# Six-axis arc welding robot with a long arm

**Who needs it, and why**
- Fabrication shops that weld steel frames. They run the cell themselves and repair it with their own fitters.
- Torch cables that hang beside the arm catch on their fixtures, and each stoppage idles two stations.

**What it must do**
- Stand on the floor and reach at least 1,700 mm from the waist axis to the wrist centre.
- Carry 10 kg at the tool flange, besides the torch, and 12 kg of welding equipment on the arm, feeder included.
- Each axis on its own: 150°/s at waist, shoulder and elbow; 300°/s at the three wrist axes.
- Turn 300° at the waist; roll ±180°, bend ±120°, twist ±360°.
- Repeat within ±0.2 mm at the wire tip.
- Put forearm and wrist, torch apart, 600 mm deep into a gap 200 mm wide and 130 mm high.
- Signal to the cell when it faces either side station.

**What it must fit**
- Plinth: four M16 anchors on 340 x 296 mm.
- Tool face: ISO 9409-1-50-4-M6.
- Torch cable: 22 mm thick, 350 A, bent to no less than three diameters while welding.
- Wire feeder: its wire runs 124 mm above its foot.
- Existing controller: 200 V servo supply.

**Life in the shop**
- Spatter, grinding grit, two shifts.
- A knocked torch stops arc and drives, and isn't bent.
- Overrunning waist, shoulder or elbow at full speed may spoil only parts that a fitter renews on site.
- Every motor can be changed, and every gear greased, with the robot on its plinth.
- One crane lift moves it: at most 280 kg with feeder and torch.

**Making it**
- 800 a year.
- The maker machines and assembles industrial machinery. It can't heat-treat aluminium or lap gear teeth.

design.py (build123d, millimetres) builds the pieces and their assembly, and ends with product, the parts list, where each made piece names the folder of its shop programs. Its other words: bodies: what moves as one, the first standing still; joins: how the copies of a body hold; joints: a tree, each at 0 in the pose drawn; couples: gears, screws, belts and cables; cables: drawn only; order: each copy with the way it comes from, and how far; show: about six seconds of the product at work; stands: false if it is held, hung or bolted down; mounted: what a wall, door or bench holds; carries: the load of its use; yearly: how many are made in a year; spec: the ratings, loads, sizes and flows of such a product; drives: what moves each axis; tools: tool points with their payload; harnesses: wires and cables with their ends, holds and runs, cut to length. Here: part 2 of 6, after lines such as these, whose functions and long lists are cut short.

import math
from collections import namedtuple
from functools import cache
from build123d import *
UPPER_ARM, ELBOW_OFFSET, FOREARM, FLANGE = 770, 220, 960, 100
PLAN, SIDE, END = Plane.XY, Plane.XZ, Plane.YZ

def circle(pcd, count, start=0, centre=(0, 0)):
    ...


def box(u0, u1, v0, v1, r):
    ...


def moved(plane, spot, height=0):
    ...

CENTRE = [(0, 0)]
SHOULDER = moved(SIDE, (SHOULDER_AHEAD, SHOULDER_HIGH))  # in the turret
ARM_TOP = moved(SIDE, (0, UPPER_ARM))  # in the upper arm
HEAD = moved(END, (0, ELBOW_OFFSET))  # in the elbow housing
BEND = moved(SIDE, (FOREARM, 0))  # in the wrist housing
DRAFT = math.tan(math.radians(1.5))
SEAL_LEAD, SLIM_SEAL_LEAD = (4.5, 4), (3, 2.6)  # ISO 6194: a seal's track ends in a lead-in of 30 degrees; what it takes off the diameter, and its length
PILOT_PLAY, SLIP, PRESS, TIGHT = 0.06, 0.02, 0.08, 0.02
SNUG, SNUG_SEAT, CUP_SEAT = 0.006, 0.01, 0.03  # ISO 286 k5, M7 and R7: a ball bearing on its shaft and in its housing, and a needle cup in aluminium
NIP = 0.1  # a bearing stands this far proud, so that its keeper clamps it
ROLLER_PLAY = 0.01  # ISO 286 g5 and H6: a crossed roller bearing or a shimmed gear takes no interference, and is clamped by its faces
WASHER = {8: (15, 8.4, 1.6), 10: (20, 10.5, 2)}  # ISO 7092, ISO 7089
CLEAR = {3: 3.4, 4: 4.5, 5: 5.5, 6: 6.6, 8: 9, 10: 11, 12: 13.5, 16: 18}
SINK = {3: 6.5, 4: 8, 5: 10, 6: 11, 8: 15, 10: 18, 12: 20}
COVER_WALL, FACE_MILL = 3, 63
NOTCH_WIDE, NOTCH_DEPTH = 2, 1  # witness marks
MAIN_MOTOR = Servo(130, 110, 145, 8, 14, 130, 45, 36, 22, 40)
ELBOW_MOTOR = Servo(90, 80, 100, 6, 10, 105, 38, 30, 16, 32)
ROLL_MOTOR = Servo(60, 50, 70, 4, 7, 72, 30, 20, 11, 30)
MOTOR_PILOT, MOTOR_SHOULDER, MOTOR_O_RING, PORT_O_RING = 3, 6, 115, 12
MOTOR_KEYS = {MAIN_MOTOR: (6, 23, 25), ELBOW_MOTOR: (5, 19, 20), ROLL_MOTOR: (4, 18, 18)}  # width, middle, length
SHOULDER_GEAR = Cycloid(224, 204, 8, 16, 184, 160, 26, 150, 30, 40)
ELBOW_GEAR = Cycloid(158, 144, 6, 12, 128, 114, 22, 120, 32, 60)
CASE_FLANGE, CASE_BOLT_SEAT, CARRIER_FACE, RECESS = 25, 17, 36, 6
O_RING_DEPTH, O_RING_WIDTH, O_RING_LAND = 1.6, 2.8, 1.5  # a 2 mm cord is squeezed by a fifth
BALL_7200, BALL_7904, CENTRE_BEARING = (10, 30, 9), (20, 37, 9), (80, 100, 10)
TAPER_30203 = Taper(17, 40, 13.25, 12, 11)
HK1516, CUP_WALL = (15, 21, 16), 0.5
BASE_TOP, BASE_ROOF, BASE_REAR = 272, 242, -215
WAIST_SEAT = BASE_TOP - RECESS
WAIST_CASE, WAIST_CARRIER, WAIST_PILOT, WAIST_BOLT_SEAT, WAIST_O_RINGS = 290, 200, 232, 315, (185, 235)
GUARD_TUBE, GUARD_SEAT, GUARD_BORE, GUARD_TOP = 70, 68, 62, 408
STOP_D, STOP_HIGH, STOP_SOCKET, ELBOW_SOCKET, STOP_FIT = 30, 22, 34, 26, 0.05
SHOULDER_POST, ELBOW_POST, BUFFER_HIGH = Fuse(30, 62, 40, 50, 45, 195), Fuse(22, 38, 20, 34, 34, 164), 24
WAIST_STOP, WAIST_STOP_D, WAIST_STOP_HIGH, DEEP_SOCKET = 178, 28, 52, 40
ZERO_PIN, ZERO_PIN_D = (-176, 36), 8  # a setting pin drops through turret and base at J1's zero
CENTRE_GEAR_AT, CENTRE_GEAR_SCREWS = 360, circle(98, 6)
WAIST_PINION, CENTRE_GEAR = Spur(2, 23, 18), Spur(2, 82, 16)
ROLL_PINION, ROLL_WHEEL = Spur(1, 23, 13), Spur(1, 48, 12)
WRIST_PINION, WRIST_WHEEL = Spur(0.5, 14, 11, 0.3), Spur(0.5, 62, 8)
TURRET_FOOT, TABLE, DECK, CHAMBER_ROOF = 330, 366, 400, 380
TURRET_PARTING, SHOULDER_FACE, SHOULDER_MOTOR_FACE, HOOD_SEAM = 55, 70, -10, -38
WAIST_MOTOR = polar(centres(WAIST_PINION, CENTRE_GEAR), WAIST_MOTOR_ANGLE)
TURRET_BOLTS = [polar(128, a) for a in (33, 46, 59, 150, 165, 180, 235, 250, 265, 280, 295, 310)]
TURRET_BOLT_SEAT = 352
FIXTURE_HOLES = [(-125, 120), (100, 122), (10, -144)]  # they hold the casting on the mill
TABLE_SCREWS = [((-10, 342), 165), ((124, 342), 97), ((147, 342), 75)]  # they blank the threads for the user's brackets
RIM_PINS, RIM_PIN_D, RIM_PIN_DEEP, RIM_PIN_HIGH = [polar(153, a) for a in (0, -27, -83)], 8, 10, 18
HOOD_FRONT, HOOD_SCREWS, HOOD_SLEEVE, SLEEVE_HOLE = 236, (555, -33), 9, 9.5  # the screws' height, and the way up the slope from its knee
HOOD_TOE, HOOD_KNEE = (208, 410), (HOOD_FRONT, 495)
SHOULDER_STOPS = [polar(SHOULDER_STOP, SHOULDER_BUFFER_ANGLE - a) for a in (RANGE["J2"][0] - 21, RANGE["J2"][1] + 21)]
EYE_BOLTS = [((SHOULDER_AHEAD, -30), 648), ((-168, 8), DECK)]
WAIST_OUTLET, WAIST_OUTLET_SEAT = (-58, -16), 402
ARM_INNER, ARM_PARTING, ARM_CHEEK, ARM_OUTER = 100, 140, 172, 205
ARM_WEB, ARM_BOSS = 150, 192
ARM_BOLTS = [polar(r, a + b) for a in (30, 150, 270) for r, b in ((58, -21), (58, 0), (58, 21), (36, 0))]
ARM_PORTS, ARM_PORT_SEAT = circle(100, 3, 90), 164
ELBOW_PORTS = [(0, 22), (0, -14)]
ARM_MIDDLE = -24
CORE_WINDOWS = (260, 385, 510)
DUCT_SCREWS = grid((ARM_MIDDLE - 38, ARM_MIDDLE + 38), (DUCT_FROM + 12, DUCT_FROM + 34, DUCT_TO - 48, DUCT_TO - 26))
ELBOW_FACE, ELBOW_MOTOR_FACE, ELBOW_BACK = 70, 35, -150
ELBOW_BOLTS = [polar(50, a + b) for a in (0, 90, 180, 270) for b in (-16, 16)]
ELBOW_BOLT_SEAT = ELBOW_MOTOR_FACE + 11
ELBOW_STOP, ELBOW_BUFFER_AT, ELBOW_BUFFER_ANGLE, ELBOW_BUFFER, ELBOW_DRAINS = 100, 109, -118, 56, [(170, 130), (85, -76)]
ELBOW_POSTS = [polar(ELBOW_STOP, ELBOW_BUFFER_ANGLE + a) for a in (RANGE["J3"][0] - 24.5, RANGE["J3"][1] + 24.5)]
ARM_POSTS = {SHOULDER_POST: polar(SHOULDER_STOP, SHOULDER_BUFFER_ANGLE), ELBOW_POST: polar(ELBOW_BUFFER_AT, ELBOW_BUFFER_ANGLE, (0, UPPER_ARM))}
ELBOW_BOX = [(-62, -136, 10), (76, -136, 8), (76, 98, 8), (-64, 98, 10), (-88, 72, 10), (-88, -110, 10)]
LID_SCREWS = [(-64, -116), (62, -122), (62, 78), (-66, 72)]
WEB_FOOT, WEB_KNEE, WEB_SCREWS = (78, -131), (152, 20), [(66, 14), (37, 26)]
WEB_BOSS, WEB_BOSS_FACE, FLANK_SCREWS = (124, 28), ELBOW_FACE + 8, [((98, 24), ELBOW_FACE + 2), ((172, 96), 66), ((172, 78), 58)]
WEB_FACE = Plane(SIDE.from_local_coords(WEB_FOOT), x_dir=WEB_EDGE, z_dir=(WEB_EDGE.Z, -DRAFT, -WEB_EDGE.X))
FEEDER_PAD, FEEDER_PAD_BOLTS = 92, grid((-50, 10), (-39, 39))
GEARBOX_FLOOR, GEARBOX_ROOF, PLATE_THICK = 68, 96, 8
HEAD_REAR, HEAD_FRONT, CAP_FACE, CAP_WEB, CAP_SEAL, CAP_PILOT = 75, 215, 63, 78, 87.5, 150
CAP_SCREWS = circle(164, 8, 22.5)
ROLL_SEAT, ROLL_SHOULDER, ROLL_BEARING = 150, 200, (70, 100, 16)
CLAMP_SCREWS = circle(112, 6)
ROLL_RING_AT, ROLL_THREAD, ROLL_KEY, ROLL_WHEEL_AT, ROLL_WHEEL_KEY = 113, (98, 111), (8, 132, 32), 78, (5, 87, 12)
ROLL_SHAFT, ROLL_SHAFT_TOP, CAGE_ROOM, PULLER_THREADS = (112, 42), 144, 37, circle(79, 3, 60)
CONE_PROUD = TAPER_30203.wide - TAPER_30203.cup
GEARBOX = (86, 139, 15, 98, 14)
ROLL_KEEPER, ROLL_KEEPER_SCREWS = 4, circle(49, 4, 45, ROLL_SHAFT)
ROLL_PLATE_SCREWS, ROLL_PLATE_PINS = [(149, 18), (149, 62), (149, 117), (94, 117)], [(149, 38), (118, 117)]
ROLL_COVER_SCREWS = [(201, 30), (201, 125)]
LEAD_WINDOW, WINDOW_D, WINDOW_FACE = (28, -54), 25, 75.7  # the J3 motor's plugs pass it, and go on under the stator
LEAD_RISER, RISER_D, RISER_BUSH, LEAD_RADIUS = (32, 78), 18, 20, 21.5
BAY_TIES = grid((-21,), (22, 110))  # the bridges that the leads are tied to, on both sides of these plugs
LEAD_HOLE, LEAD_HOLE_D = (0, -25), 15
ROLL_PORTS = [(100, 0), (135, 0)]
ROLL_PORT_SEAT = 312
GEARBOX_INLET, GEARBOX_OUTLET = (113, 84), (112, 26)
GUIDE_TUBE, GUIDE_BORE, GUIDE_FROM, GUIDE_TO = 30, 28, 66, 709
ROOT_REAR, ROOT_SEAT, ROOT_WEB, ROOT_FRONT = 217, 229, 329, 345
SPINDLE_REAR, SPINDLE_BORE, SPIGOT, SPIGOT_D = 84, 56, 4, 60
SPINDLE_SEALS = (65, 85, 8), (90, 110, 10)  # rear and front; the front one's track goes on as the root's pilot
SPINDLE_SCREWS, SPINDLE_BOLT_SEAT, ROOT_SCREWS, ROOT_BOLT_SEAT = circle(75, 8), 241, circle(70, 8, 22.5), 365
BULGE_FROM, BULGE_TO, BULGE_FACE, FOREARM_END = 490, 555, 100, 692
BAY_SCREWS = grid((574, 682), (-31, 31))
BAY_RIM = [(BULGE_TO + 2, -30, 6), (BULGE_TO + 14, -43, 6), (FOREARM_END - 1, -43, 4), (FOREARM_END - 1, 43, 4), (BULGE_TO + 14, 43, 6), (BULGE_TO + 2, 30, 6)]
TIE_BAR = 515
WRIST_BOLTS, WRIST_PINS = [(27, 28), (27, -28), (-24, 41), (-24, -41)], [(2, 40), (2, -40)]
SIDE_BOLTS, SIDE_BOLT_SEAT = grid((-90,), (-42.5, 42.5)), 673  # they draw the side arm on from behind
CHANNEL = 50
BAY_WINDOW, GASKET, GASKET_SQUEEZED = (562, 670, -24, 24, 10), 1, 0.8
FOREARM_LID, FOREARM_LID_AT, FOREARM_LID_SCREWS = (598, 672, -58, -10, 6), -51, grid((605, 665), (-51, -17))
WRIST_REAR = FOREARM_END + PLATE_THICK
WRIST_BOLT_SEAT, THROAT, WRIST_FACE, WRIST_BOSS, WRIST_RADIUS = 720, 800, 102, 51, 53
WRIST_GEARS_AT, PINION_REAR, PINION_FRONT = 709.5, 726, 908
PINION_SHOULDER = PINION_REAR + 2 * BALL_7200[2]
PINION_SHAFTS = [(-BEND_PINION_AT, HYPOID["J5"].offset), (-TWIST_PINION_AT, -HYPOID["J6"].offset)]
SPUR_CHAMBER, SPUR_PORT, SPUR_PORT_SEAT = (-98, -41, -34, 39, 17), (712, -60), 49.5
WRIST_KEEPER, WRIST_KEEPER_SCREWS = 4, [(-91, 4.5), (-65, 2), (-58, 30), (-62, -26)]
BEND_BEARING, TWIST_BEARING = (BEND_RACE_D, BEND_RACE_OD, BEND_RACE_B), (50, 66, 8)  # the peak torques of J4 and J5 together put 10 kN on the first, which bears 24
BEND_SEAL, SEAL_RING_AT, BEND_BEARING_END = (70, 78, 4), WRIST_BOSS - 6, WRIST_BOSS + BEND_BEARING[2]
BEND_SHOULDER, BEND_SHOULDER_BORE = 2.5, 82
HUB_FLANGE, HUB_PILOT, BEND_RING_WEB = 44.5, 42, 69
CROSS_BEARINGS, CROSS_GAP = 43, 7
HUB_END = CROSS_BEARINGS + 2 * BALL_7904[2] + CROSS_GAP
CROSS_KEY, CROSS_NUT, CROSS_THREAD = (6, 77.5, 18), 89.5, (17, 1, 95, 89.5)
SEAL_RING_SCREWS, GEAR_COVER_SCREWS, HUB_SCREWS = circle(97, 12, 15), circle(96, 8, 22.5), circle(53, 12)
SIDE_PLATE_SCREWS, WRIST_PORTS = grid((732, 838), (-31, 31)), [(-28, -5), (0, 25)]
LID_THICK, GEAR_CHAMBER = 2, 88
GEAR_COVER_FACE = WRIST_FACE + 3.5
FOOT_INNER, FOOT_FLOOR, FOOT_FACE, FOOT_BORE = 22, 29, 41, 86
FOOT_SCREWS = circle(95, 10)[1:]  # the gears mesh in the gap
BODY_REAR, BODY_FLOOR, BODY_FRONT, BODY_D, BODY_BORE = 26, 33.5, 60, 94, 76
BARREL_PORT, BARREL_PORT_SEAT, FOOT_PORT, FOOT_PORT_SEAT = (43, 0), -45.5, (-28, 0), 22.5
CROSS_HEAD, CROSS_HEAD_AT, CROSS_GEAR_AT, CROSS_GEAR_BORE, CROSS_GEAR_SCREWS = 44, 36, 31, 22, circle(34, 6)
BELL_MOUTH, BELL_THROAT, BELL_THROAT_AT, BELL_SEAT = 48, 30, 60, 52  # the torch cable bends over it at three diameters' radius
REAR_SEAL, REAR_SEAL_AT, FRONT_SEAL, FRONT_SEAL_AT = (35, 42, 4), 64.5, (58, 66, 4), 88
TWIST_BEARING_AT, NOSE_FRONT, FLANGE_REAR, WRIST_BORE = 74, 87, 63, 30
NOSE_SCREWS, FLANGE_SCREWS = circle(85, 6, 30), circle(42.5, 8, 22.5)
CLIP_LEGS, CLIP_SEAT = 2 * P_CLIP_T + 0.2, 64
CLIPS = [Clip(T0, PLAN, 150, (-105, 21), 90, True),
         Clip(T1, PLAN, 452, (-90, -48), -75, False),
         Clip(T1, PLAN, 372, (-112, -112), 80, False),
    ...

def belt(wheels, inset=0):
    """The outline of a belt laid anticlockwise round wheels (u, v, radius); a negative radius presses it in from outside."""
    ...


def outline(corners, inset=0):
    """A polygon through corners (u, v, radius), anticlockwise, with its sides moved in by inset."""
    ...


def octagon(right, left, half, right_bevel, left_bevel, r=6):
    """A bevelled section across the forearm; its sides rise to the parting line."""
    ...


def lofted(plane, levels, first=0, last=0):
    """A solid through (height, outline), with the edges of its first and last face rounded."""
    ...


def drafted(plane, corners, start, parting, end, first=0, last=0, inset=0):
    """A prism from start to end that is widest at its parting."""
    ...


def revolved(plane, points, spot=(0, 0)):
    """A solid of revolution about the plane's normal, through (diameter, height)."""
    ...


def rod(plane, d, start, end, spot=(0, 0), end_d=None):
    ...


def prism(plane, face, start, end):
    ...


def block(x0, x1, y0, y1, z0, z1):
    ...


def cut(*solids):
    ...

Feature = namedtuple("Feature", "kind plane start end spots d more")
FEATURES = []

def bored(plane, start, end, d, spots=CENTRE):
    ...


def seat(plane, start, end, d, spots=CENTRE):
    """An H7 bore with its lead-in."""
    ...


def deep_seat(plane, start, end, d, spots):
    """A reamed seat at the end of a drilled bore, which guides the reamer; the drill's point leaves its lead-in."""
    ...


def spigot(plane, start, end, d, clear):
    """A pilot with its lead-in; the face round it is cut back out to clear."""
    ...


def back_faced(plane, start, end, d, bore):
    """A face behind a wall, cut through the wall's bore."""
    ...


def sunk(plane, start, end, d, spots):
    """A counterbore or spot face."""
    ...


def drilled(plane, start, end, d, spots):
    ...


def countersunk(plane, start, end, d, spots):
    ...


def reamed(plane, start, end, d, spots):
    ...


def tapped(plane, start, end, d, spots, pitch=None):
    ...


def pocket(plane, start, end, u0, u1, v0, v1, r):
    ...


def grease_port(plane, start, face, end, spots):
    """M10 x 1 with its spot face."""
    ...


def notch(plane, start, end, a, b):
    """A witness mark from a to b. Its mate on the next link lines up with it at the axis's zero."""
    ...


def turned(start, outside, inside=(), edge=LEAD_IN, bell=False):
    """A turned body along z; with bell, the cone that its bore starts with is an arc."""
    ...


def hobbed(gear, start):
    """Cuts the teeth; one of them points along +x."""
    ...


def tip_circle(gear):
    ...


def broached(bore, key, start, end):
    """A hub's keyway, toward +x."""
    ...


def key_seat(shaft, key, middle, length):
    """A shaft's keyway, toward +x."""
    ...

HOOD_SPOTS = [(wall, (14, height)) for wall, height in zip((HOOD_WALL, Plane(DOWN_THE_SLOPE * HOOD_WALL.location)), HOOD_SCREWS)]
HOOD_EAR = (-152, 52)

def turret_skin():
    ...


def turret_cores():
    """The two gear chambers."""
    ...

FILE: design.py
def make_turret():
    with BuildPart() as turret:
        add(turret_skin())
        cut(*turret_cores())
        seat(PLAN, TURRET_FOOT, TURRET_FOOT + 7, WAIST_PILOT)
        bored(PLAN, CHAMBER_ROOF - 4, CHAMBER_ROOF, 176)
        seat(PLAN, CHAMBER_ROOF, CHAMBER_ROOF + 10, CENTRE_BEARING[1] - TIGHT)
        seat(PLAN, CHAMBER_ROOF + 10, DECK - 3, 90)
        bored(PLAN, DECK - 3, DECK + 8, 74)
        drilled(PLAN, TURRET_FOOT, TURRET_BOLT_SEAT, CLEAR[10], TURRET_BOLTS)
        tapped(PLAN, TURRET_FOOT, TABLE + 2, 8, FIXTURE_HOLES)
        seat(PLAN, TURRET_FOOT, TURRET_FOOT + STOP_SOCKET, STOP_D, [(WAIST_STOP, 0)])
        reamed(PLAN, TURRET_FOOT, TABLE, ZERO_PIN_D, [ZERO_PIN])
        reamed(PLAN, TURRET_FOOT, TURRET_FOOT + RIM_PIN_DEEP + 1, RIM_PIN_D, RIM_PINS)
        pocket(PLAN, DECK + 8, DECK, -240, 54, 31, 210, FACE_MILL / 2)
        seat(PLAN, DECK, DECK - MOTOR_PILOT - 1, MAIN_MOTOR.pilot, [WAIST_MOTOR])
        tapped(PLAN, DECK, DECK - 14, 8, circle(MAIN_MOTOR.pcd, 4, 45, WAIST_MOTOR))
        sunk(PLAN, DECK + 8, TURRET_BOLT_SEAT, SINK[10], TURRET_BOLTS)
        tapped(PLAN, DECK, DECK - 14, 6, [HOOD_EAR])
        for clip in (*CLIPS[1:3], CLIPS[6]):
            bored(PLAN, clip.height + 5, clip.height, CLIP_SEAT, [clip.spot])
            tapped(PLAN, clip.height, clip.height - 14, 6, [clip.spot])
        grease_port(PLAN, WAIST_OUTLET_SEAT + 6, WAIST_OUTLET_SEAT, CHAMBER_ROOF - 3, [WAIST_OUTLET])
        for spot, face in EYE_BOLTS:
            sunk(PLAN, face + 8, face, 34, [spot])
            tapped(PLAN, face, face - 23.5, 12, [spot])
        pocket(SIDE, SHOULDER_FACE + 2, SHOULDER_FACE, -66, 345, 403, 646, FACE_MILL / 2)
        for spot, face in TABLE_SCREWS:
            sunk(SIDE, face + 20, face, SINK[8], [spot])
            tapped(SIDE, face, face - 12, 8, [spot])
        sunk(SHOULDER, SHOULDER_FACE + 30, SHOULDER_FACE, STOP_D + 4, SHOULDER_STOPS[1:])
        seat(SHOULDER, SHOULDER_FACE, SHOULDER_FACE - 11, SHOULDER_GEAR.pilot)
        tapped(SHOULDER, SHOULDER_FACE, SHOULDER_FACE - 17, 8, circle(SHOULDER_GEAR.pcd, SHOULDER_GEAR.bolts))
        seat(SHOULDER, SHOULDER_FACE, SHOULDER_FACE - STOP_SOCKET, STOP_D, SHOULDER_STOPS)
        notch(SHOULDER, SHOULDER_FACE, SHOULDER_FACE - 2 * NOTCH_DEPTH, (SHOULDER_GEAR.case / 2, 0), (122, 0))
        pocket(SHOULDER, SHOULDER_MOTOR_FACE - 4, SHOULDER_MOTOR_FACE, -66, 66, -66, 66, 14)
        seat(SHOULDER, SHOULDER_MOTOR_FACE, SHOULDER_MOTOR_FACE + MOTOR_PILOT + 1, MAIN_MOTOR.pilot)
        tapped(SHOULDER, SHOULDER_MOTOR_FACE, SHOULDER_MOTOR_FACE + 14, 8, circle(MAIN_MOTOR.pcd, 4, 45))
        for wall, spot in HOOD_SPOTS:
            tapped(wall, -COVER_WALL, -COVER_WALL - 11, 6, [spot])
    return turret.part


@cache
def upper_arm_skin():
    flank = [(0, 0, 112), (278, 225, -240), (246, 630, -200), (0, UPPER_ARM, 80), (-3086, 600, -3000)]
    spine = [(-31, 185, 66), (-19, 650, 62)]
    crest = [(-27, 190, 52), (-22, 622, 51)]
    with BuildPart() as skin:
        add(lofted(SIDE, [(h, belt(flank, inset)) for h, inset in ((ARM_INNER, 1.2), (ARM_PARTING, 0), (ARM_CHEEK, 0.9))], last=11))
        add(lofted(SIDE, [(ARM_CHEEK - 10, belt(spine)), (ARM_OUTER, belt(crest))], last=5))
        add(revolved(SIDE, [(0, ARM_CHEEK - 5), (196, ARM_CHEEK - 5), (178, ARM_BOSS - 3), (172, ARM_BOSS), (0, ARM_BOSS)]))
        add(lofted(SIDE, [(ARM_CHEEK - 4, belt([(-6, 60, 72), (-28, 170, 60)])), (ARM_BOSS - 1, belt([(-6, 60, 62), (-27, 170, 52)]))]))
        add(lofted(ARM_TOP, [(ARM_CHEEK - 6, outline(box(-17, 17, 40, 70, 4))), (ARM_CHEEK + 6, outline(box(-15, 15, 43, 68, 3)))]))
        cut(revolved(ARM_TOP, [(0, ARM_INNER), (114, ARM_INNER), (111, ARM_PARTING - 6), (101, ARM_PARTING - 1), (0, ARM_PARTING - 1)]))
        cut(rod(SIDE, 144, ARM_INNER, ARM_INNER + 4, end_d=140))
        cut(revolved(SIDE, [(0, ARM_WEB + 3), (142, ARM_WEB + 3), (148, ARM_WEB + 6), (154, ARM_OUTER), (0, ARM_OUTER)]))
        add([lofted(SIDE, [(h, belt([(x, z, 13), (1.6 * x, 1.6 * z, 7)], inset)) for h, inset in ((ARM_WEB, 0), (ARM_PORT_SEAT + 2, 1))]) for x, z in ARM_PORTS])  # bosses, ribbed to the rim
    return skin.part


@cache
def upper_arm_cores():
    """The hollow shank, and the shoulder post's socket."""
    room, post, mouth = [(-32, 195, 70), (-20, 615, 66)], SHOULDER_POST, ARM_INNER + SHOULDER_POST.free - 3
    socket = [(0, ARM_INNER - 30), (post.room - 8, ARM_INNER - 30), (post.room - 6, ARM_INNER), (post.room - 8, mouth), (post.shank - 6, mouth), (post.shank - 8, mouth + post.socket), (0, mouth + post.socket)]
    with BuildPart() as core:
        add(lofted(SIDE, [(h, belt(room, inset)) for h, inset in ((ARM_INNER + 9, 16), (ARM_INNER + 16, 9), (ARM_CHEEK - 14, 9), (ARM_OUTER - 12, 26))]))
        add(prism(SIDE, belt([(-18, 70, 78), (-32, 195, 58)]), ARM_INNER + 12, ARM_CHEEK - 13) - rod(SIDE, 178, 0, ARM_OUTER))
        add([rod(SIDE, 44, ARM_CHEEK, ARM_OUTER + 25, (ARM_MIDDLE, z), 40) for z in CORE_WINDOWS])
        cut(*[rod(SIDE, pin.room + 22, ARM_INNER, ARM_OUTER - 10, spot, pin.room + 10) for pin, spot in ARM_POSTS.items()])
    return [core.part, revolved(SIDE, socket, ARM_POSTS[post])]


def make_upper_arm():
    with BuildPart() as arm:
        add(upper_arm_skin())
        cut(*upper_arm_cores())
        seat(SIDE, ARM_INNER, ARM_INNER + RECESS, SHOULDER_GEAR.carrier)
        drilled(SIDE, ARM_INNER + RECESS, ARM_WEB + 4, CLEAR[10], ARM_BOLTS)
        seat(ARM_TOP, ARM_INNER, ARM_INNER + 11, ELBOW_GEAR.pilot)
        bored(ARM_TOP, ARM_INNER + 11, ARM_WEB, 120)
        tapped(ARM_TOP, ARM_INNER, ARM_INNER + 15, 6, circle(ELBOW_GEAR.pcd, ELBOW_GEAR.bolts))
        for post, spot in ARM_POSTS.items():
            mouth = ARM_INNER + post.free
            bored(SIDE, ARM_INNER, mouth, post.room, [spot])
            seat(SIDE, mouth, mouth + post.socket, post.shank, [spot])
            bored(SIDE, ARM_OUTER, post.screw_seat, SINK[8], [spot])
            drilled(SIDE, post.screw_seat, mouth + post.socket - 1, CLEAR[8], [spot])
        notch(SIDE, ARM_INNER, ARM_INNER + 2 * NOTCH_DEPTH, (102, 0), (113, 0))
        notch(ARM_TOP, ARM_INNER, ARM_INNER + 2 * NOTCH_DEPTH, (0, 78), (0, 81))
        bored(SIDE, ARM_WEB + 6, ARM_WEB, WASHER[10][0] + 3, ARM_BOLTS)
        bored(SIDE, ARM_PORT_SEAT + 2, ARM_PORT_SEAT, 18, ARM_PORTS)
        tapped(SIDE, ARM_PORT_SEAT, ARM_PORT_SEAT - 12, 10, ARM_PORTS, 1)
        drilled(SIDE, ARM_PORT_SEAT, ARM_INNER + 4, 9, ARM_PORTS)
        tapped(ARM_TOP, ARM_CHEEK, ARM_WEB - 3, 10, ELBOW_PORTS, 1)
        tapped(SIDE, ARM_OUTER, ARM_OUTER - 14, 5, DUCT_SCREWS)
        tapped(SIDE, ARM_OUTER, ARM_OUTER - 15, 6, [clip.spot for clip in CLIPS[3:5]])
    return arm.part


def head_section(half, top, bottom, bevel):
    side = [(half - bevel, -bottom + 1, 6), (half, -bottom + bevel + 4, 6), (half, top - bevel - 4, 6), (half - bevel, top - 1, 6)]
    return outline([(0, -bottom, 20), *side, (0, top, 20), *[(-u, v, r) for u, v, r in reversed(side)]])


@cache
def elbow_skin():
    web = [(60, -131, 6), (*WEB_FOOT, 6), (*WEB_KNEE, 20), (152, 104, 6), (40, 104, 6), (40, 0, 6)]
    with BuildPart() as skin:
        add(drafted(SIDE, ELBOW_BOX, ELBOW_FACE + 2, 0, ELBOW_BACK))
        add(drafted(SIDE, web, ELBOW_FACE + 2, 0, 0))
        add(rod(SIDE, 22, ELBOW_FACE, WEB_BOSS_FACE, WEB_BOSS, 18))
        add(drafted(SIDE, [(62, GEARBOX_FLOOR - 6, 4), (212, GEARBOX_FLOOR - 6, 4), (212, 84, 8), (186, 116, 10), (62, 116, 8)], 58, 0, ELBOW_BACK))
        neck = box(HEAD_REAR + 3, 198, 84, 200, 8)
        add(lofted(SIDE, [(84, outline(box(HEAD_REAR + 8, 166, 112, 196, 5))), (66, outline(neck, 2)), (0, outline(neck)),
                          (-66, outline(neck, 2)), (-84, outline(box(HEAD_REAR + 8, 166, 112, 196, 5)))]))
        add(lofted(HEAD, [(HEAD_REAR, head_section(88, 95, 90, 52)), (168, head_section(88, 95, 90, 52)), (HEAD_FRONT, head_section(73, 75, 75, 42))]))
        for x0, x1 in ((100, 138), (156, 184)):
            cut(lofted(SIDE, [(10, outline(box(x0, x1, 118, 142, 6), 3)), (62, outline(box(x0, x1, 118, 164, 6), 1)), (92, outline(box(x0, x1, 114, 190, 6), -1))]))
        cut(drafted(SIDE, box(154, 186, 84, 160, 8), -8, ELBOW_BACK, ELBOW_BACK))
    return skin.part


@cache
def elbow_cores():
    """The J4 spur gears' room, the J3 motor's bay with the hollow web, and the J4 ring gear's chamber."""
    web = [(80, -95, 5), (140, 25, 8), (140, 96, 8), (112, 96, 8), (112, 20, 8), (80, 20, 5)]
    bay = [(-40, -124, 8), (42, -124, 8), (65, -100, 8), (65, 52, 8), (45, 72, 8), (-44, 72, 8), (-76, 46, 8), (-76, -88, 8)]
    chamber = [(0, 45), (145, 45), (145, 141), (134, ROLL_SEAT - 3), (86, ROLL_SEAT - 3), (86, HEAD_FRONT + 30), (0, HEAD_FRONT + 30)]
    with BuildPart() as room:
        add(lofted(SIDE, [(h, outline(bay, inset)) for h, inset in ((ELBOW_MOTOR_FACE - 3, -2), (0, -3), (ELBOW_BACK - 30, 1))], first=4))
        add([prism(SIDE, outline(web), 10, 60), block(55, 90, -30, -10, -50, 14)])
        cut(rod(SIDE, 52, ELBOW_FACE - ELBOW_SOCKET - 8, ELBOW_FACE, ELBOW_POSTS[1], 58))
        bridge = outline(box(-12, 12, 64, 84, 3)) - outline(box(-6, 6, 69, 80, 2))
        cut(*[prism(moved(END, (y, 0)), bridge.face(), x - 3, x + 3) for x, y in BAY_TIES])
    gears = prism(PLAN, outline(box(*GEARBOX), 3), 45, GEARBOX_ROOF - 3) + rod(PLAN, 34, GEARBOX_FLOOR, ROLL_SHAFT_TOP - 4, ROLL_SHAFT, 32)
    return [gears, room.part, revolved(HEAD, chamber)]


def make_elbow_housing():
    with BuildPart() as housing:
        add(elbow_skin())
        cut(*elbow_cores())
        seat(SIDE, ELBOW_FACE + 2, ELBOW_FACE - RECESS, ELBOW_GEAR.carrier)
        sunk(SIDE, ELBOW_FACE + 2, ELBOW_FACE, STOP_D + 4, ELBOW_POSTS)
        drilled(SIDE, ELBOW_FACE - RECESS, ELBOW_MOTOR_FACE - 4, CLEAR[8], ELBOW_BOLTS)
        drilled(SIDE, ELBOW_FACE + 2, -9, 8.5, ELBOW_DRAINS)
        seat(SIDE, ELBOW_FACE, ELBOW_FACE - ELBOW_SOCKET, STOP_D, ELBOW_POSTS)
        notch(SIDE, ELBOW_FACE + 2, ELBOW_FACE, (0, 78), (0, 98))
        for spot, face in (*FLANK_SCREWS, (WEB_BOSS, WEB_BOSS_FACE)):
            sunk(SIDE, WEB_BOSS_FACE + 2, face, SINK[8], [spot])
            tapped(SIDE, face, face - 12, 8, [spot])
        bored(SIDE, ELBOW_FACE - RECESS, ELBOW_MOTOR_FACE - 4, 44)
        pocket(SIDE, ELBOW_MOTOR_FACE - 4, ELBOW_MOTOR_FACE, -46, 46, -46, 46, 10)
        seat(SIDE, ELBOW_MOTOR_FACE, ELBOW_MOTOR_FACE + MOTOR_PILOT + O_RING_DEPTH, ELBOW_MOTOR.pilot)
        sunk(SIDE, ELBOW_MOTOR_FACE - 4, ELBOW_BOLT_SEAT, WASHER[8][0] + 0.5, ELBOW_BOLTS)
        tapped(SIDE, ELBOW_MOTOR_FACE, ELBOW_MOTOR_FACE + 14, 6, circle(ELBOW_MOTOR.pcd, 4, 45))
        tapped(SIDE, ELBOW_BACK, ELBOW_BACK + 12, 5, LID_SCREWS)
        tapped(SIDE, ELBOW_BACK, ELBOW_BACK + 10, 10, [GEARBOX_INLET], 1)
        drilled(SIDE, ELBOW_BACK, -94, 9, [GEARBOX_INLET])
        seat(HEAD, HEAD_REAR, HEAD_REAR + 7, CAP_PILOT)
        bored(HEAD, ROLL_SEAT - 4, ROLL_SEAT + NIP, 132)
        seat(HEAD, ROLL_SEAT + NIP, ROLL_SHOULDER, ROLL_BEARING[1] - SNUG_SEAT)
        tapped(HEAD, ROLL_SEAT + NIP, ROLL_SEAT + 13, 5, CLAMP_SCREWS)
        tapped(HEAD, HEAD_REAR, HEAD_REAR + 11, 4, CAP_SCREWS)
        seat(HEAD, HEAD_FRONT, HEAD_FRONT - 10.5, SPINDLE_SEALS[1][1])
        bored(HEAD, HEAD_FRONT - 10.5, ROLL_SHOULDER - 1, 93)
        notch(HEAD, HEAD_FRONT, HEAD_FRONT - 2 * NOTCH_DEPTH, (0, 62), (0, 77))
        drilled(END, 77, 62, WINDOW_D, [LEAD_WINDOW])
        tapped(WEB_FACE, 0, -12, 8, WEB_SCREWS)
        pocket(PLAN, GEARBOX_FLOOR - 6, GEARBOX_FLOOR, 77, 280, 1, 186, FACE_MILL / 2)
        bored(PLAN, GEARBOX_FLOOR - 6, GEARBOX_FLOOR, CLIP_SEAT, [CLIPS[5].spot])
        pocket(PLAN, GEARBOX_FLOOR, GEARBOX_ROOF + NIP, *GEARBOX)
        seat(PLAN, GEARBOX_ROOF + NIP, ROLL_SHAFT_TOP, TAPER_30203.outer - SNUG_SEAT, [ROLL_SHAFT])
        sunk(PLAN, GEARBOX_ROOF, ROLL_SHAFT_TOP + 4, CAGE_ROOM, [ROLL_SHAFT])
        drilled(PLAN, GEARBOX_ROOF, 176, 25, [ROLL_SHAFT])
        tapped(PLAN, GEARBOX_ROOF + NIP, GEARBOX_ROOF + 9.5, 4, ROLL_KEEPER_SCREWS)
        tapped(PLAN, GEARBOX_FLOOR, GEARBOX_FLOOR + 11, 5, ROLL_PLATE_SCREWS)
        tapped(PLAN, GEARBOX_FLOOR, GEARBOX_FLOOR + 10, 6, ROLL_COVER_SCREWS)
        reamed(PLAN, GEARBOX_FLOOR, GEARBOX_FLOOR + 9, 4, ROLL_PLATE_PINS)
        tapped(PLAN, GEARBOX_FLOOR, GEARBOX_FLOOR + 14, 6, [CLIPS[5].spot])
        pocket(PLAN, FEEDER_PAD + 6, FEEDER_PAD, -160, 38, -105, 80, FACE_MILL / 2)
        tapped(PLAN, FEEDER_PAD, FEEDER_PAD - 31, 8, FEEDER_PAD_BOLTS)
        drilled(PLAN, FEEDER_PAD + 6, 66, RISER_D, [LEAD_RISER])
        sunk(PLAN, FEEDER_PAD + 6, FEEDER_PAD, RISER_D + 4, [LEAD_RISER])
        grease_port(PLAN, ROLL_PORT_SEAT + 4, ROLL_PORT_SEAT, ROLL_PORT_SEAT - 24, ROLL_PORTS)
    return housing.part


@cache
def forearm_root_skin():
    with BuildPart() as skin:
        add(lofted(END, [(x, outline(octagon(half, half, half, bevel, bevel, r)))
                         for x, half, bevel, r in ((ROOT_REAR, 62, 36, 50), (238, 62, 36, 50), (244, 61, 36, 14), (ROOT_FRONT - 3, 49, 28, 12), (ROOT_FRONT, 46, 26, 12))]))
    return skin.part


@cache
def forearm_root_core():
    wall = SPINDLE_BOLT_SEAT + 2
    return revolved(END, [(0, ROOT_REAR - 30), (84, ROOT_REAR - 30), (84, ROOT_SEAT - 3), (52, ROOT_SEAT - 3), (52, wall), (90, wall), (102, 262), (88, ROOT_WEB), (52, ROOT_WEB),
                          (52, ROOT_FRONT + 30), (0, ROOT_FRONT + 30)])


def make_forearm_root():
    with BuildPart() as root:
        add(forearm_root_skin())
        cut(forearm_root_core())
        seat(END, ROOT_REAR, ROOT_SEAT, SPINDLE_SEALS[1][0])
        bored(END, ROOT_SEAT, SPINDLE_BOLT_SEAT + 3, SPINDLE_BORE + 1)
        drilled(END, ROOT_SEAT, SPINDLE_BOLT_SEAT + 1, CLEAR[6], SPINDLE_SCREWS)
        notch(END, ROOT_REAR, ROOT_REAR + 2 * NOTCH_DEPTH, (0, 60), (0, 64))
        seat(END, ROOT_FRONT, ROOT_FRONT - SPIGOT - 1, SPIGOT_D)
        bored(END, ROOT_FRONT - SPIGOT - 1, ROOT_WEB - 1, SPINDLE_BORE + 1)
        sunk(END, ROOT_FRONT, SPINDLE_BOLT_SEAT, SINK[6], SPINDLE_SCREWS)
        tapped(END, ROOT_FRONT, ROOT_WEB - 2, 6, ROOT_SCREWS)
    return root.part


WRIST_SECTION = octagon(WRIST_FACE + 3, 48, 51, 12, 26)


@cache
def forearm_skin():
    with BuildPart() as skin:
        add(lofted(END, [(ROOT_FRONT - SPIGOT, outline(octagon(42, 42, 42, 24, 24))), (ROOT_FRONT + 3, outline(octagon(48, 48, 48, 28, 28))),
                         (BULGE_FROM, outline(octagon(44, 44, 44, 26, 26))), (BULGE_TO + 6, outline(WRIST_SECTION)), (FOREARM_END, outline(WRIST_SECTION))]))
    return skin.part


@cache
def forearm_core():
    bay = [(-78, -45, 4), (19, -45, 6), (42, -22, 6), (42, 22, 6), (19, 45, 6), (-78, 45, 4), (-90, 27, 6), (-90, -27, 6)]
    tube = [(-17, -41, 6), (17, -41, 6), (41, -17, 6), (41, 17, 6), (17, 41, 6), (-17, 41, 6), (-41, 17, 6), (-41, -17, 6)]
    with BuildPart() as core:
        add(lofted(END, [(ROOT_FRONT + 22, outline(tube)), (BULGE_FROM + 3, outline(tube, 2)), (BULGE_TO + 6, outline(bay)), (FOREARM_END - 20, outline(bay))]))
        add(rod(END, CHANNEL + 2, ROOT_FRONT - 35, ROOT_FRONT + 30))
        add(rod(END, CHANNEL, FOREARM_END - 30, FOREARM_END + 35))
        bridge = outline(box(TIE_BAR - 13, TIE_BAR + 13, -55, -27, 3)) - outline(box(TIE_BAR - 7, TIE_BAR + 7, -50, -32, 2))  # the wrist leads are tied to it
        cut(prism(SIDE, bridge.face(), -3, 3))
    return core.part


def make_forearm():
    with BuildPart() as forearm:
        add(forearm_skin())
        cut(forearm_core())
        split(bisect_by=SIDE.offset(BULGE_FACE), keep=Keep.BOTTOM)
        spigot(END, ROOT_FRONT - SPIGOT, ROOT_FRONT, SPIGOT_D - PILOT_PLAY, 104)
        seat(END, ROOT_FRONT - SPIGOT, ROOT_FRONT + 23, SPINDLE_BORE)
        drilled(END, ROOT_FRONT, ROOT_BOLT_SEAT + 2, CLEAR[6], ROOT_SCREWS)
        back_faced(END, ROOT_BOLT_SEAT, ROOT_BOLT_SEAT + 4, 81, SPINDLE_BORE)
        drilled(END, FOREARM_END, FOREARM_END - 21, SINK[6], ROOT_SCREWS)
        pocket(END, FOREARM_END, FOREARM_END - 21, -84, -34, -44, 44, 6)
        sunk(END, BULGE_TO - 20, SIDE_BOLT_SEAT, SINK[6], SIDE_BOLTS)
        drilled(END, FOREARM_END, SIDE_BOLT_SEAT, CLEAR[6], SIDE_BOLTS)
        tapped(END, FOREARM_END, FOREARM_END - 15, 6, WRIST_BOLTS)
        reamed(END, FOREARM_END, FOREARM_END - 9, 5, WRIST_PINS)
        pocket(SIDE, BULGE_FACE, BULGE_FACE - 13, *BAY_WINDOW)
        tapped(SIDE, BULGE_FACE, BULGE_FACE - 15, 4, BAY_SCREWS)
        pocket(PLAN, FOREARM_LID_AT, FOREARM_LID_AT + 8, 613, 657, -48, -20, 6)
        tapped(PLAN, FOREARM_LID_AT, FOREARM_LID_AT + 8, 4, FOREARM_LID_SCREWS)
    return forearm.part


@cache
def wrist_housing_skin():
    outer = WRIST_FACE + 3
    with BuildPart() as skin:
        add(lofted(END, [(WRIST_REAR, outline(WRIST_SECTION)), (WRIST_BOLT_SEAT, outline(WRIST_SECTION)),
                         *[(x, outline(octagon(outer, -inner, 51, 12, 9))) for x, inner in ((THROAT, 48), (860, 48), (880, 55), (FOREARM, 55))]]))
        add(revolved(BEND, [(0, WRIST_BOSS + NIP), (2 * WRIST_RADIUS, WRIST_BOSS + NIP), (2 * WRIST_RADIUS, outer + 1), (0, outer + 1)])
            & prism(END, outline(octagon(outer + 0.5, 0, 80, 12, 12)), THROAT, FOREARM + 60))
    return skin.part


@cache
def wrist_housing_cores():
    return [rod(END, CHANNEL - 5, WRIST_REAR - 30, THROAT + 30), prism(SIDE, outline(box(752, 827, -31, 31, 8)), 63, WRIST_FACE + 40)]


def make_wrist_housing():
    needles_at = PINION_FRONT - HK1516[2]
    with BuildPart() as housing:
        add(wrist_housing_skin())
        split(bisect_by=SIDE.offset(WRIST_FACE), keep=Keep.BOTTOM)
        bored(END, WRIST_REAR, THROAT, CHANNEL)
        pocket(END, WRIST_REAR, PINION_REAR + NIP, *SPUR_CHAMBER)
        seat(END, PINION_REAR + NIP, PINION_SHOULDER, BALL_7200[1] - SNUG_SEAT, PINION_SHAFTS)
        drilled(END, PINION_SHOULDER, needles_at - 1, HK1516[1] + 2, PINION_SHAFTS)  # the needle cup passes it freely
        deep_seat(END, needles_at - 1, PINION_FRONT + 1, HK1516[1] - CUP_SEAT, PINION_SHAFTS)
        drilled(END, PINION_FRONT + 1, FOREARM - 30, HK1516[0] + 2, PINION_SHAFTS)
        tapped(END, PINION_REAR + NIP, PINION_REAR + 10, 4, WRIST_KEEPER_SCREWS)
        drilled(END, WRIST_REAR, WRIST_BOLT_SEAT + 1, CLEAR[6], WRIST_BOLTS)
        tapped(END, WRIST_REAR, WRIST_REAR + 15, 6, SIDE_BOLTS)
        reamed(END, WRIST_REAR, WRIST_REAR + 8, 5, WRIST_PINS)
        sunk(END, THROAT, WRIST_BOLT_SEAT, SINK[6], WRIST_BOLTS)
        seat(BEND, WRIST_BOSS + NIP, BEND_BEARING_END, BEND_BEARING[1])
        bored(BEND, BEND_BEARING_END, BEND_BEARING_END + BEND_SHOULDER + 1, BEND_SHOULDER_BORE)
        tapped(BEND, WRIST_BOSS + NIP, WRIST_BOSS + 8, 3, SEAL_RING_SCREWS)
        bored(BEND, WRIST_FACE, BEND_BEARING_END + BEND_SHOULDER, GEAR_CHAMBER - 0.5)
        seat(BEND, WRIST_FACE, WRIST_FACE - SEALED_PILOT - 1, GEAR_CHAMBER)
        tapped(BEND, WRIST_FACE, WRIST_FACE - 7.5, 3, GEAR_COVER_SCREWS)
        pocket(SIDE, WRIST_FACE, 60, PINION_SHOULDER + 5, 830, -34, 34, 10)
        tapped(SIDE, WRIST_FACE, WRIST_FACE - 7.5, 4, SIDE_PLATE_SCREWS)
        for side in (1, -1):
            grease_port(PLAN, side * (SPUR_PORT_SEAT + 2), side * SPUR_PORT_SEAT, side * 32, [SPUR_PORT])
        notch(PLAN, WRIST_RADIUS, WRIST_RADIUS - NOTCH_DEPTH, (FOREARM, 2 - WRIST_BOSS), (FOREARM, -WRIST_BOSS - 12))
    return housing.part

@cache
def wrist_body_skin():
    with BuildPart() as skin:
        add(revolved(SIDE, [(0, FOOT_INNER - 1), (2 * WRIST_RADIUS - 12, FOOT_INNER - 1), (2 * WRIST_RADIUS, FOOT_INNER + 5), (2 * WRIST_RADIUS, WRIST_BOSS), (0, WRIST_BOSS)])
            & prism(END, outline(octagon(FOOT_FACE + 3, -FOOT_INNER, 80, 12, 12)), -60, 60))
        add(revolved(END, [(0, BODY_REAR - 1), (BODY_D - 14, BODY_REAR - 1), (BODY_D, BODY_REAR + 6), (BODY_D, BODY_FRONT), (0, BODY_FRONT)])
            & prism(SIDE, outline(octagon(-BODY_REAR, 100, 70, 12, 12)), -50, 50))
    return skin.part


def make_wrist_body():
    with BuildPart() as body:
        add(wrist_body_skin())
        bored(SIDE, BODY_D / 2 + 1, FOOT_FACE, 2 * WRIST_RADIUS + 2)
        seat(SIDE, FOOT_FACE, FOOT_FLOOR, FOOT_BORE)
        tapped(SIDE, FOOT_FACE, FOOT_FACE - 9.7, 4, FOOT_SCREWS)
        seat(END, BODY_FRONT, BODY_FLOOR, BODY_BORE)
        seat(END, BODY_FLOOR, BODY_REAR - 2, BELL_SEAT)
        tapped(END, BODY_FRONT, BODY_FRONT - 9.5, 4, NOSE_SCREWS)
        grease_port(SIDE, -BODY_D / 2 - 1, BARREL_PORT_SEAT, 2 - BODY_BORE / 2, [BARREL_PORT])
        grease_port(SIDE, FOOT_INNER - 1, FOOT_PORT_SEAT, FOOT_FLOOR + 2, [FOOT_PORT])
    return body.part


@cache
def bay_cover_skin():
    crown = [(BULGE_TO + 22, -14, 4), (BULGE_TO + 30, -22, 4), (FOREARM_END - 8, -22, 3), (FOREARM_END - 8, 22, 3), (BULGE_TO + 30, 22, 4), (BULGE_TO + 22, 14, 4)]
    return lofted(SIDE, [(BULGE_FACE, outline(BAY_RIM)), (BULGE_FACE + 4, outline(BAY_RIM, 1.5)), (BULGE_FACE + 11, outline(crown))])


def make_bay_cover():
    with BuildPart() as cover:
        add(bay_cover_skin())
        drilled(SIDE, BULGE_FACE, BULGE_FACE + 11, CLEAR[4], BAY_SCREWS)
        sunk(SIDE, BULGE_FACE + 11, BULGE_FACE + 4, SINK[4], BAY_SCREWS)
    return cover.part


# ======== Moulded covers
@cache
def hood_body(wall, past=0):
    """The hood over both turret motors, or with wall the room in it."""
    mouth = HOOD_SEAM - 2 + past
    shoulder = [(20, 410, 8), (*HOOD_TOE, 30), (*HOOD_KNEE, 60), (HOOD_FRONT, 637, 45), (20, 637, 8)]
    waist = [(-142, DECK + 1, 6), (50, DECK + 1, 6), (50, 668, 14), (-112, 668, 14), (-142, 630, 14)]
    with BuildPart() as body:
        add(lofted(SIDE, [(h, outline([(u, v, max(r, 26)) for u, v, r in shoulder], wall + (HOOD_SEAM - 2 - h) * DRAFT)) for h in (mouth, -232 + wall)], last=18 - wall))
        add(lofted(SIDE, [(h, outline([(u, v, max(r, 14)) for u, v, r in waist], wall + (HOOD_SEAM - 2 - h) * DRAFT)) for h in (mouth, -180 + wall)], last=9 - wall))
    return body.part


HOOD_NOTCH = drafted(SIDE, box(-124, 56, DECK - 12, DECK + 20, 5), -30, -30, -171)  # the J1 motor stands through it


@cache
def hood_ear():
    return prism(PLAN, outline([(HOOD_EAR[0] - 11, 2 - HOOD_SEAM, 1), (-129, 2 - HOOD_SEAM, 1), (-130, HOOD_EAR[1] + 10, 1), (HOOD_EAR[0] - 10, HOOD_EAR[1] + 10, 3)]), DECK, DECK + COVER_WALL)


def make_motor_hood():
    with BuildPart() as hood:
        add(hood_body(0))
        add(hood_ear())
        cut(hood_body(COVER_WALL, 1), HOOD_NOTCH)
        for wall, spot in HOOD_SPOTS:
            drilled(wall, 0, -5, SLEEVE_HOLE, [spot])
        drilled(PLAN, DECK, DECK + 4, SLEEVE_HOLE, [HOOD_EAR])
    return hood.part


@cache
def roll_cover_body(wall, past=0):
    return drafted(PLAN, box(60, 194, 2, 150, 12), GEARBOX_FLOOR + past, GEARBOX_FLOOR + past, -72 + wall, last=6 - wall, inset=wall - past * DRAFT)


ROLL_COVER_OPENINGS = [block(40, 78, -10, 170, -90, 80), prism(SIDE, outline([(60, 60, 1), (108, 60, 3), (112, 90, 1), (60, 90, 1)]), -12, 5),
                       prism(SIDE, outline([(160, 36, 12), (188, 36, 12), (190, 90, 1), (158, 90, 1)]), -12, 5)]


def roll_cover_ears():
    return [prism(PLAN, outline(box(192, x + 9, y - 13, y + 13, 3)), GEARBOX_FLOOR - 3, GEARBOX_FLOOR) for x, y in ROLL_COVER_SCREWS]


def make_roll_motor_cover():
    with BuildPart() as cover:
        add(roll_cover_body(0))
        add(roll_cover_ears())
        cut(roll_cover_body(COVER_WALL, 1), *ROLL_COVER_OPENINGS)
        cut(*[rod(PLAN, SLEEVE_HOLE, GEARBOX_FLOOR - 3, GEARBOX_FLOOR, spot) for spot in ROLL_COVER_SCREWS])
    return cover.part


# ======== Turned pieces and gears
def threaded(d, pitch, start, end):
    """An outside thread, left plain."""
    FEATURES.append(Feature("thread", PLAN, start, end, CENTRE, d, {"pitch": pitch}))


def tapped_bore(d, pitch, start, end):
    """An inside thread on the axis, left plain."""
    FEATURES.append(Feature("nut", PLAN, start, end, CENTRE, d, {"pitch": pitch}))


def sleeve(outer, inner, length, edge=0.3):
    with BuildPart() as ring:
        turned(0, [(outer, length)], [(inner, length)], edge)
    return ring.part


def track_from(d, start, end, lead_in=SEAL_LEAD):
    """The steps of a lip seal's track that begins with its lead-in."""
    drop, length = lead_in
    return [(d - drop, start + length, d), (d, end)]


def track_to(d, end, lead_in=SEAL_LEAD):
    """The steps of a lip seal's track that ends in its lead-in."""
    drop, length = lead_in
    return [(d, end - length), (d, end, d - drop)]


def make_guard_tube():
    with BuildPart() as tube:
        turned(BASE_ROOF + 2, [(GUARD_SEAT + PRESS, WAIST_SEAT), *track_to(GUARD_TUBE, GUARD_TOP)], [(GUARD_BORE, GUARD_TOP)], 0.8)
    return tube.part


def stop_post(d, socket, high=STOP_HIGH):
    with BuildPart() as post:
        turned(-socket, [(d + STOP_FIT, high)], edge=1)
    return post.part


def make_stop_post():
    return stop_post(STOP_D, STOP_SOCKET)


def make_elbow_stop():
    return stop_post(STOP_D, ELBOW_SOCKET)


def fuse_post(post):
    """A screw from the arm's outer side holds it in its socket; a longer one drives it out."""
    foot = -post.free - post.socket
    with BuildPart() as pin:
        turned(foot, [(post.shank - SLIP, -post.free - 2), (post.neck + 4, -post.free, post.neck), (post.neck, BUFFER_HIGH + 2)], edge=1)
        tapped(PLAN, foot, foot + 18, 8, CENTRE)
    return pin.part


def make_shoulder_post():
    return fuse_post(SHOULDER_POST)


def make_elbow_post():
    return fuse_post(ELBOW_POST)


def make_waist_stop():
    """It slides into its socket, and a screw from inside the base holds it."""
    with BuildPart() as pin:
        turned(-DEEP_SOCKET, [(WAIST_STOP_D - SLIP, WAIST_STOP_HIGH)], edge=1)
        tapped(PLAN, -DEEP_SOCKET, 18 - DEEP_SOCKET, 8, CENTRE)
    return pin.part


def make_centre_gear():
    top = CENTRE_GEAR_AT + CENTRE_GEAR.width
    with BuildPart() as gear:
        turned(CENTRE_GEAR_AT, [(tip_circle(CENTRE_GEAR), top)], [(82, top)])
        sunk(PLAN, top, top - 6, SINK[5], CENTRE_GEAR_SCREWS)
        drilled(PLAN, top - 6, CENTRE_GEAR_AT, CLEAR[5], CENTRE_GEAR_SCREWS)
        hobbed(CENTRE_GEAR, CENTRE_GEAR_AT)
    return gear.part


def motor_pinion(gear, motor, hub):
    """It is keyed to the motor's shaft, and drawn against its shoulder by a screw in the shaft's end."""
    end = motor.reach + 1
    with BuildPart() as pinion:
        turned(MOTOR_SHOULDER, [(hub, end - gear.width), (tip_circle(gear), end)], [(motor.shaft, end)], 0.3)
        broached(motor.shaft, MOTOR_KEYS[motor][0], MOTOR_SHOULDER, end)
        hobbed(gear, end - gear.width)
    return pinion.part


def make_waist_pinion():
    return motor_pinion(WAIST_PINION, MAIN_MOTOR, 38)


def make_roll_motor_pinion():
    return motor_pinion(ROLL_PINION, ROLL_MOTOR, 19.5)


def keyed_wheel(gear, start, hub, end, bore, key):
    with BuildPart() as wheel:
        turned(start, [(tip_circle(gear), start + gear.width), (hub, end)], [(bore, end)], 0.3)
        broached(bore, key, start, end)
        hobbed(gear, start)
    return wheel.part


def make_roll_wheel():
    return keyed_wheel(ROLL_WHEEL, ROLL_WHEEL_AT, 26, GEARBOX_ROOF - CONE_PROUD, TAPER_30203.d, 5)


def make_wrist_wheel():
    return keyed_wheel(WRIST_WHEEL, WRIST_GEARS_AT, 15, PINION_REAR, 10, 3)


def make_roll_spindle():
    d, (thread_from, thread_to), (rear, front) = ROLL_BEARING[0], ROLL_THREAD, (seal[0] - SLIP for seal in SPINDLE_SEALS)
    with BuildPart() as spindle:
        turned(SPINDLE_REAR, [*track_from(rear, SPINDLE_REAR, thread_from), (d, thread_to), (d - 3, ROLL_RING_AT + 1.5), (d - ROLLER_PLAY, ROLL_SEAT), (d + TIGHT, ROLL_SHOULDER),
                              (80, ROLL_SHOULDER + 2), *track_to(front, ROOT_SEAT)], [(SPINDLE_BORE + 2.5, SPINDLE_REAR + 6, SPINDLE_BORE), (SPINDLE_BORE, ROOT_SEAT)], bell=True)
        threaded(d, 2, thread_from, thread_to)
        tapped(PLAN, ROOT_SEAT, ROOT_SEAT - 15, 6, SPINDLE_SCREWS)
        key_seat(d, *ROLL_KEY)  # the deepest key that the hollow shaft's wall takes: 63 MPa at the peak torque
    return spindle.part


ROLL_GAP = ROLL_SHOULDER - ROLL_SEAT - 2 * ROLL_BEARING[2]
ROLL_PINION_GAP = ROLL_SHAFT_TOP - GEARBOX_ROOF - 2 * TAPER_30203.cup
PRELOAD = 0.02  # each inner spacer is ground this much shorter than the gap between its bearings' inner rings


def make_spindle_outer_spacer():
    return sleeve(99.8, 92, ROLL_GAP)


def make_spindle_inner_spacer():
    return sleeve(78, 70.2, ROLL_GAP - PRELOAD)


def make_roll_outer_spacer():
    return sleeve(39.8, 34, ROLL_PINION_GAP)


def make_roll_inner_spacer():
    return sleeve(23, 17.2, ROLL_PINION_GAP + 2 * (TAPER_30203.wide - TAPER_30203.cone) - PRELOAD)


def make_clamp_ring():
    with BuildPart() as ring:
        turned(ROLL_SEAT - 5, [(128, ROLL_SEAT)], [(92, ROLL_SEAT)])
        drilled(PLAN, ROLL_SEAT, ROLL_SEAT - 5, CLEAR[5], CLAMP_SCREWS)
    return ring.part


SEALED_PILOT = O_RING_WIDTH + 2 * O_RING_LAND


def sealed_pilot(bore, start):
    """The steps of a pilot with an O-ring's groove."""
    return [(bore - PILOT_PLAY, start + O_RING_LAND), (bore - 2 * O_RING_DEPTH, start + O_RING_LAND + O_RING_WIDTH), (bore - PILOT_PLAY, start + SEALED_PILOT)]


def make_head_cap():
    with BuildPart() as cap:
        turned(CAP_FACE, [(176, HEAD_REAR), *sealed_pilot(CAP_PILOT, HEAD_REAR), (96, 96)],
               [(GUIDE_BORE + 3, CAP_FACE + 2, GUIDE_BORE), (GUIDE_BORE, GUIDE_FROM), (GUIDE_TUBE + 0.15, CAP_WEB), (76, CAP_SEAL), (85, 96)], bell=True)
        sunk(PLAN, CAP_FACE, CAP_FACE + 4.5, SINK[4], CAP_SCREWS)
        drilled(PLAN, CAP_FACE + 4.5, HEAD_REAR, CLEAR[4], CAP_SCREWS)
        drilled(PLAN, CAP_FACE, CAP_WEB + 1, LEAD_HOLE_D, [LEAD_HOLE])
    return cap.part


def make_guide_tube():
    """The torch cable's own way through head and forearm: bonded against a shoulder of the head cap, and borne in the wrist's motor plate."""
    return sleeve(GUIDE_TUBE, GUIDE_BORE, GUIDE_TO - GUIDE_FROM, 0)


def make_bend_hub():
    face, cup, rib = BEND_BEARING_END - NIP, BALL_7904[1] - SNUG_SEAT, CROSS_BEARINGS + BALL_7904[2]
    with BuildPart() as hub:
        turned(FOOT_FACE - 2, [(FOOT_BORE - SLIP, FOOT_FACE), (2 * WRIST_RADIUS, HUB_FLANGE), *track_to(BEND_SEAL[0], WRIST_BOSS, SLIM_SEAL_LEAD),
                               (BEND_BEARING[0] - ROLLER_PLAY, face), (HUB_PILOT - SLIP, HUB_END)],
               [(FOOT_BORE - 6, FOOT_FACE - 1), (CROSS_HEAD + 2, CROSS_BEARINGS), (cup, rib), (32, rib + CROSS_GAP), (cup, HUB_END)], 0.3)
        drilled(PLAN, HUB_FLANGE, FOOT_FACE, CLEAR[4], FOOT_SCREWS)
        countersunk(PLAN, HUB_FLANGE, FOOT_FACE, 9, FOOT_SCREWS)
        tapped(PLAN, face, face - 9.2, 4, HUB_SCREWS)
        notch(SIDE, -WRIST_RADIUS, NOTCH_DEPTH - WRIST_RADIUS, (0, FOOT_FACE - 1), (0, HUB_FLANGE + 1))
    return hub.part


def make_seal_ring():
    """It clamps the J5 bearing's outer ring, and holds the lip seal against a shoulder."""
    _, cup, wide = BEND_SEAL
    with BuildPart() as ring:
        turned(SEAL_RING_AT, [(2 * WRIST_RADIUS, WRIST_BOSS)], [(cup, SEAL_RING_AT + wide), (cup - 3, WRIST_BOSS)], 0.3)
        drilled(PLAN, SEAL_RING_AT, WRIST_BOSS, CLEAR[3], SEAL_RING_SCREWS)
        countersunk(PLAN, SEAL_RING_AT, WRIST_BOSS, 6.75, SEAL_RING_SCREWS)
    return ring.part


def make_cross_shaft():
    """Both its gears slide off their seats, so that their shims are changed with the bearings left in place."""
    thread, _, end, relief = CROSS_THREAD
    with BuildPart() as shaft:
        turned(CROSS_GEAR_AT, [(CROSS_GEAR_BORE - SLIP, CROSS_HEAD_AT), (CROSS_HEAD, CROSS_BEARINGS - 1), (25, CROSS_BEARINGS), (BALL_7904[0] + SNUG, HUB_END), (BALL_7904[0] - ROLLER_PLAY, relief - 2),
                               (thread - 1.6, relief), (thread, end)], edge=0.3)
        threaded(*CROSS_THREAD)
        tapped(PLAN, CROSS_HEAD_AT, CROSS_BEARINGS + 1, 4, CROSS_GEAR_SCREWS)
        key_seat(BALL_7904[0], *CROSS_KEY)
    return shaft.part


def make_cross_spacer():
    return sleeve(25, BALL_7904[0] + 0.2, CROSS_GAP - PRELOAD)


def make_gear_cover():
    inner = WRIST_FACE - SEALED_PILOT
    with BuildPart() as cover:
        turned(inner, [*sealed_pilot(GEAR_CHAMBER, inner), (2 * WRIST_RADIUS, GEAR_COVER_FACE)], edge=0.3)
        drilled(PLAN, GEAR_COVER_FACE, WRIST_FACE, CLEAR[3], GEAR_COVER_SCREWS)
        tapped(PLAN, GEAR_COVER_FACE, inner - 2, 10, WRIST_PORTS, 1)
    return cover.part


def make_bell_mouth():
    """It stands still in the wrist body, so that the torch cable bends over nothing that turns."""
    _, cup, wide = REAR_SEAL
    with BuildPart() as bell:
        turned(BODY_REAR, [(BELL_SEAT + PRESS, BODY_FLOOR), (BELL_SEAT + 4, BODY_FLOOR + 1.8), (46, REAR_SEAL_AT + wide)],
               [(BELL_MOUTH, BELL_THROAT_AT, BELL_THROAT), (BELL_THROAT, FLANGE_REAR - 0.5), (cup - 5, REAR_SEAL_AT), (cup, REAR_SEAL_AT + wide)], bell=True)
    return bell.part
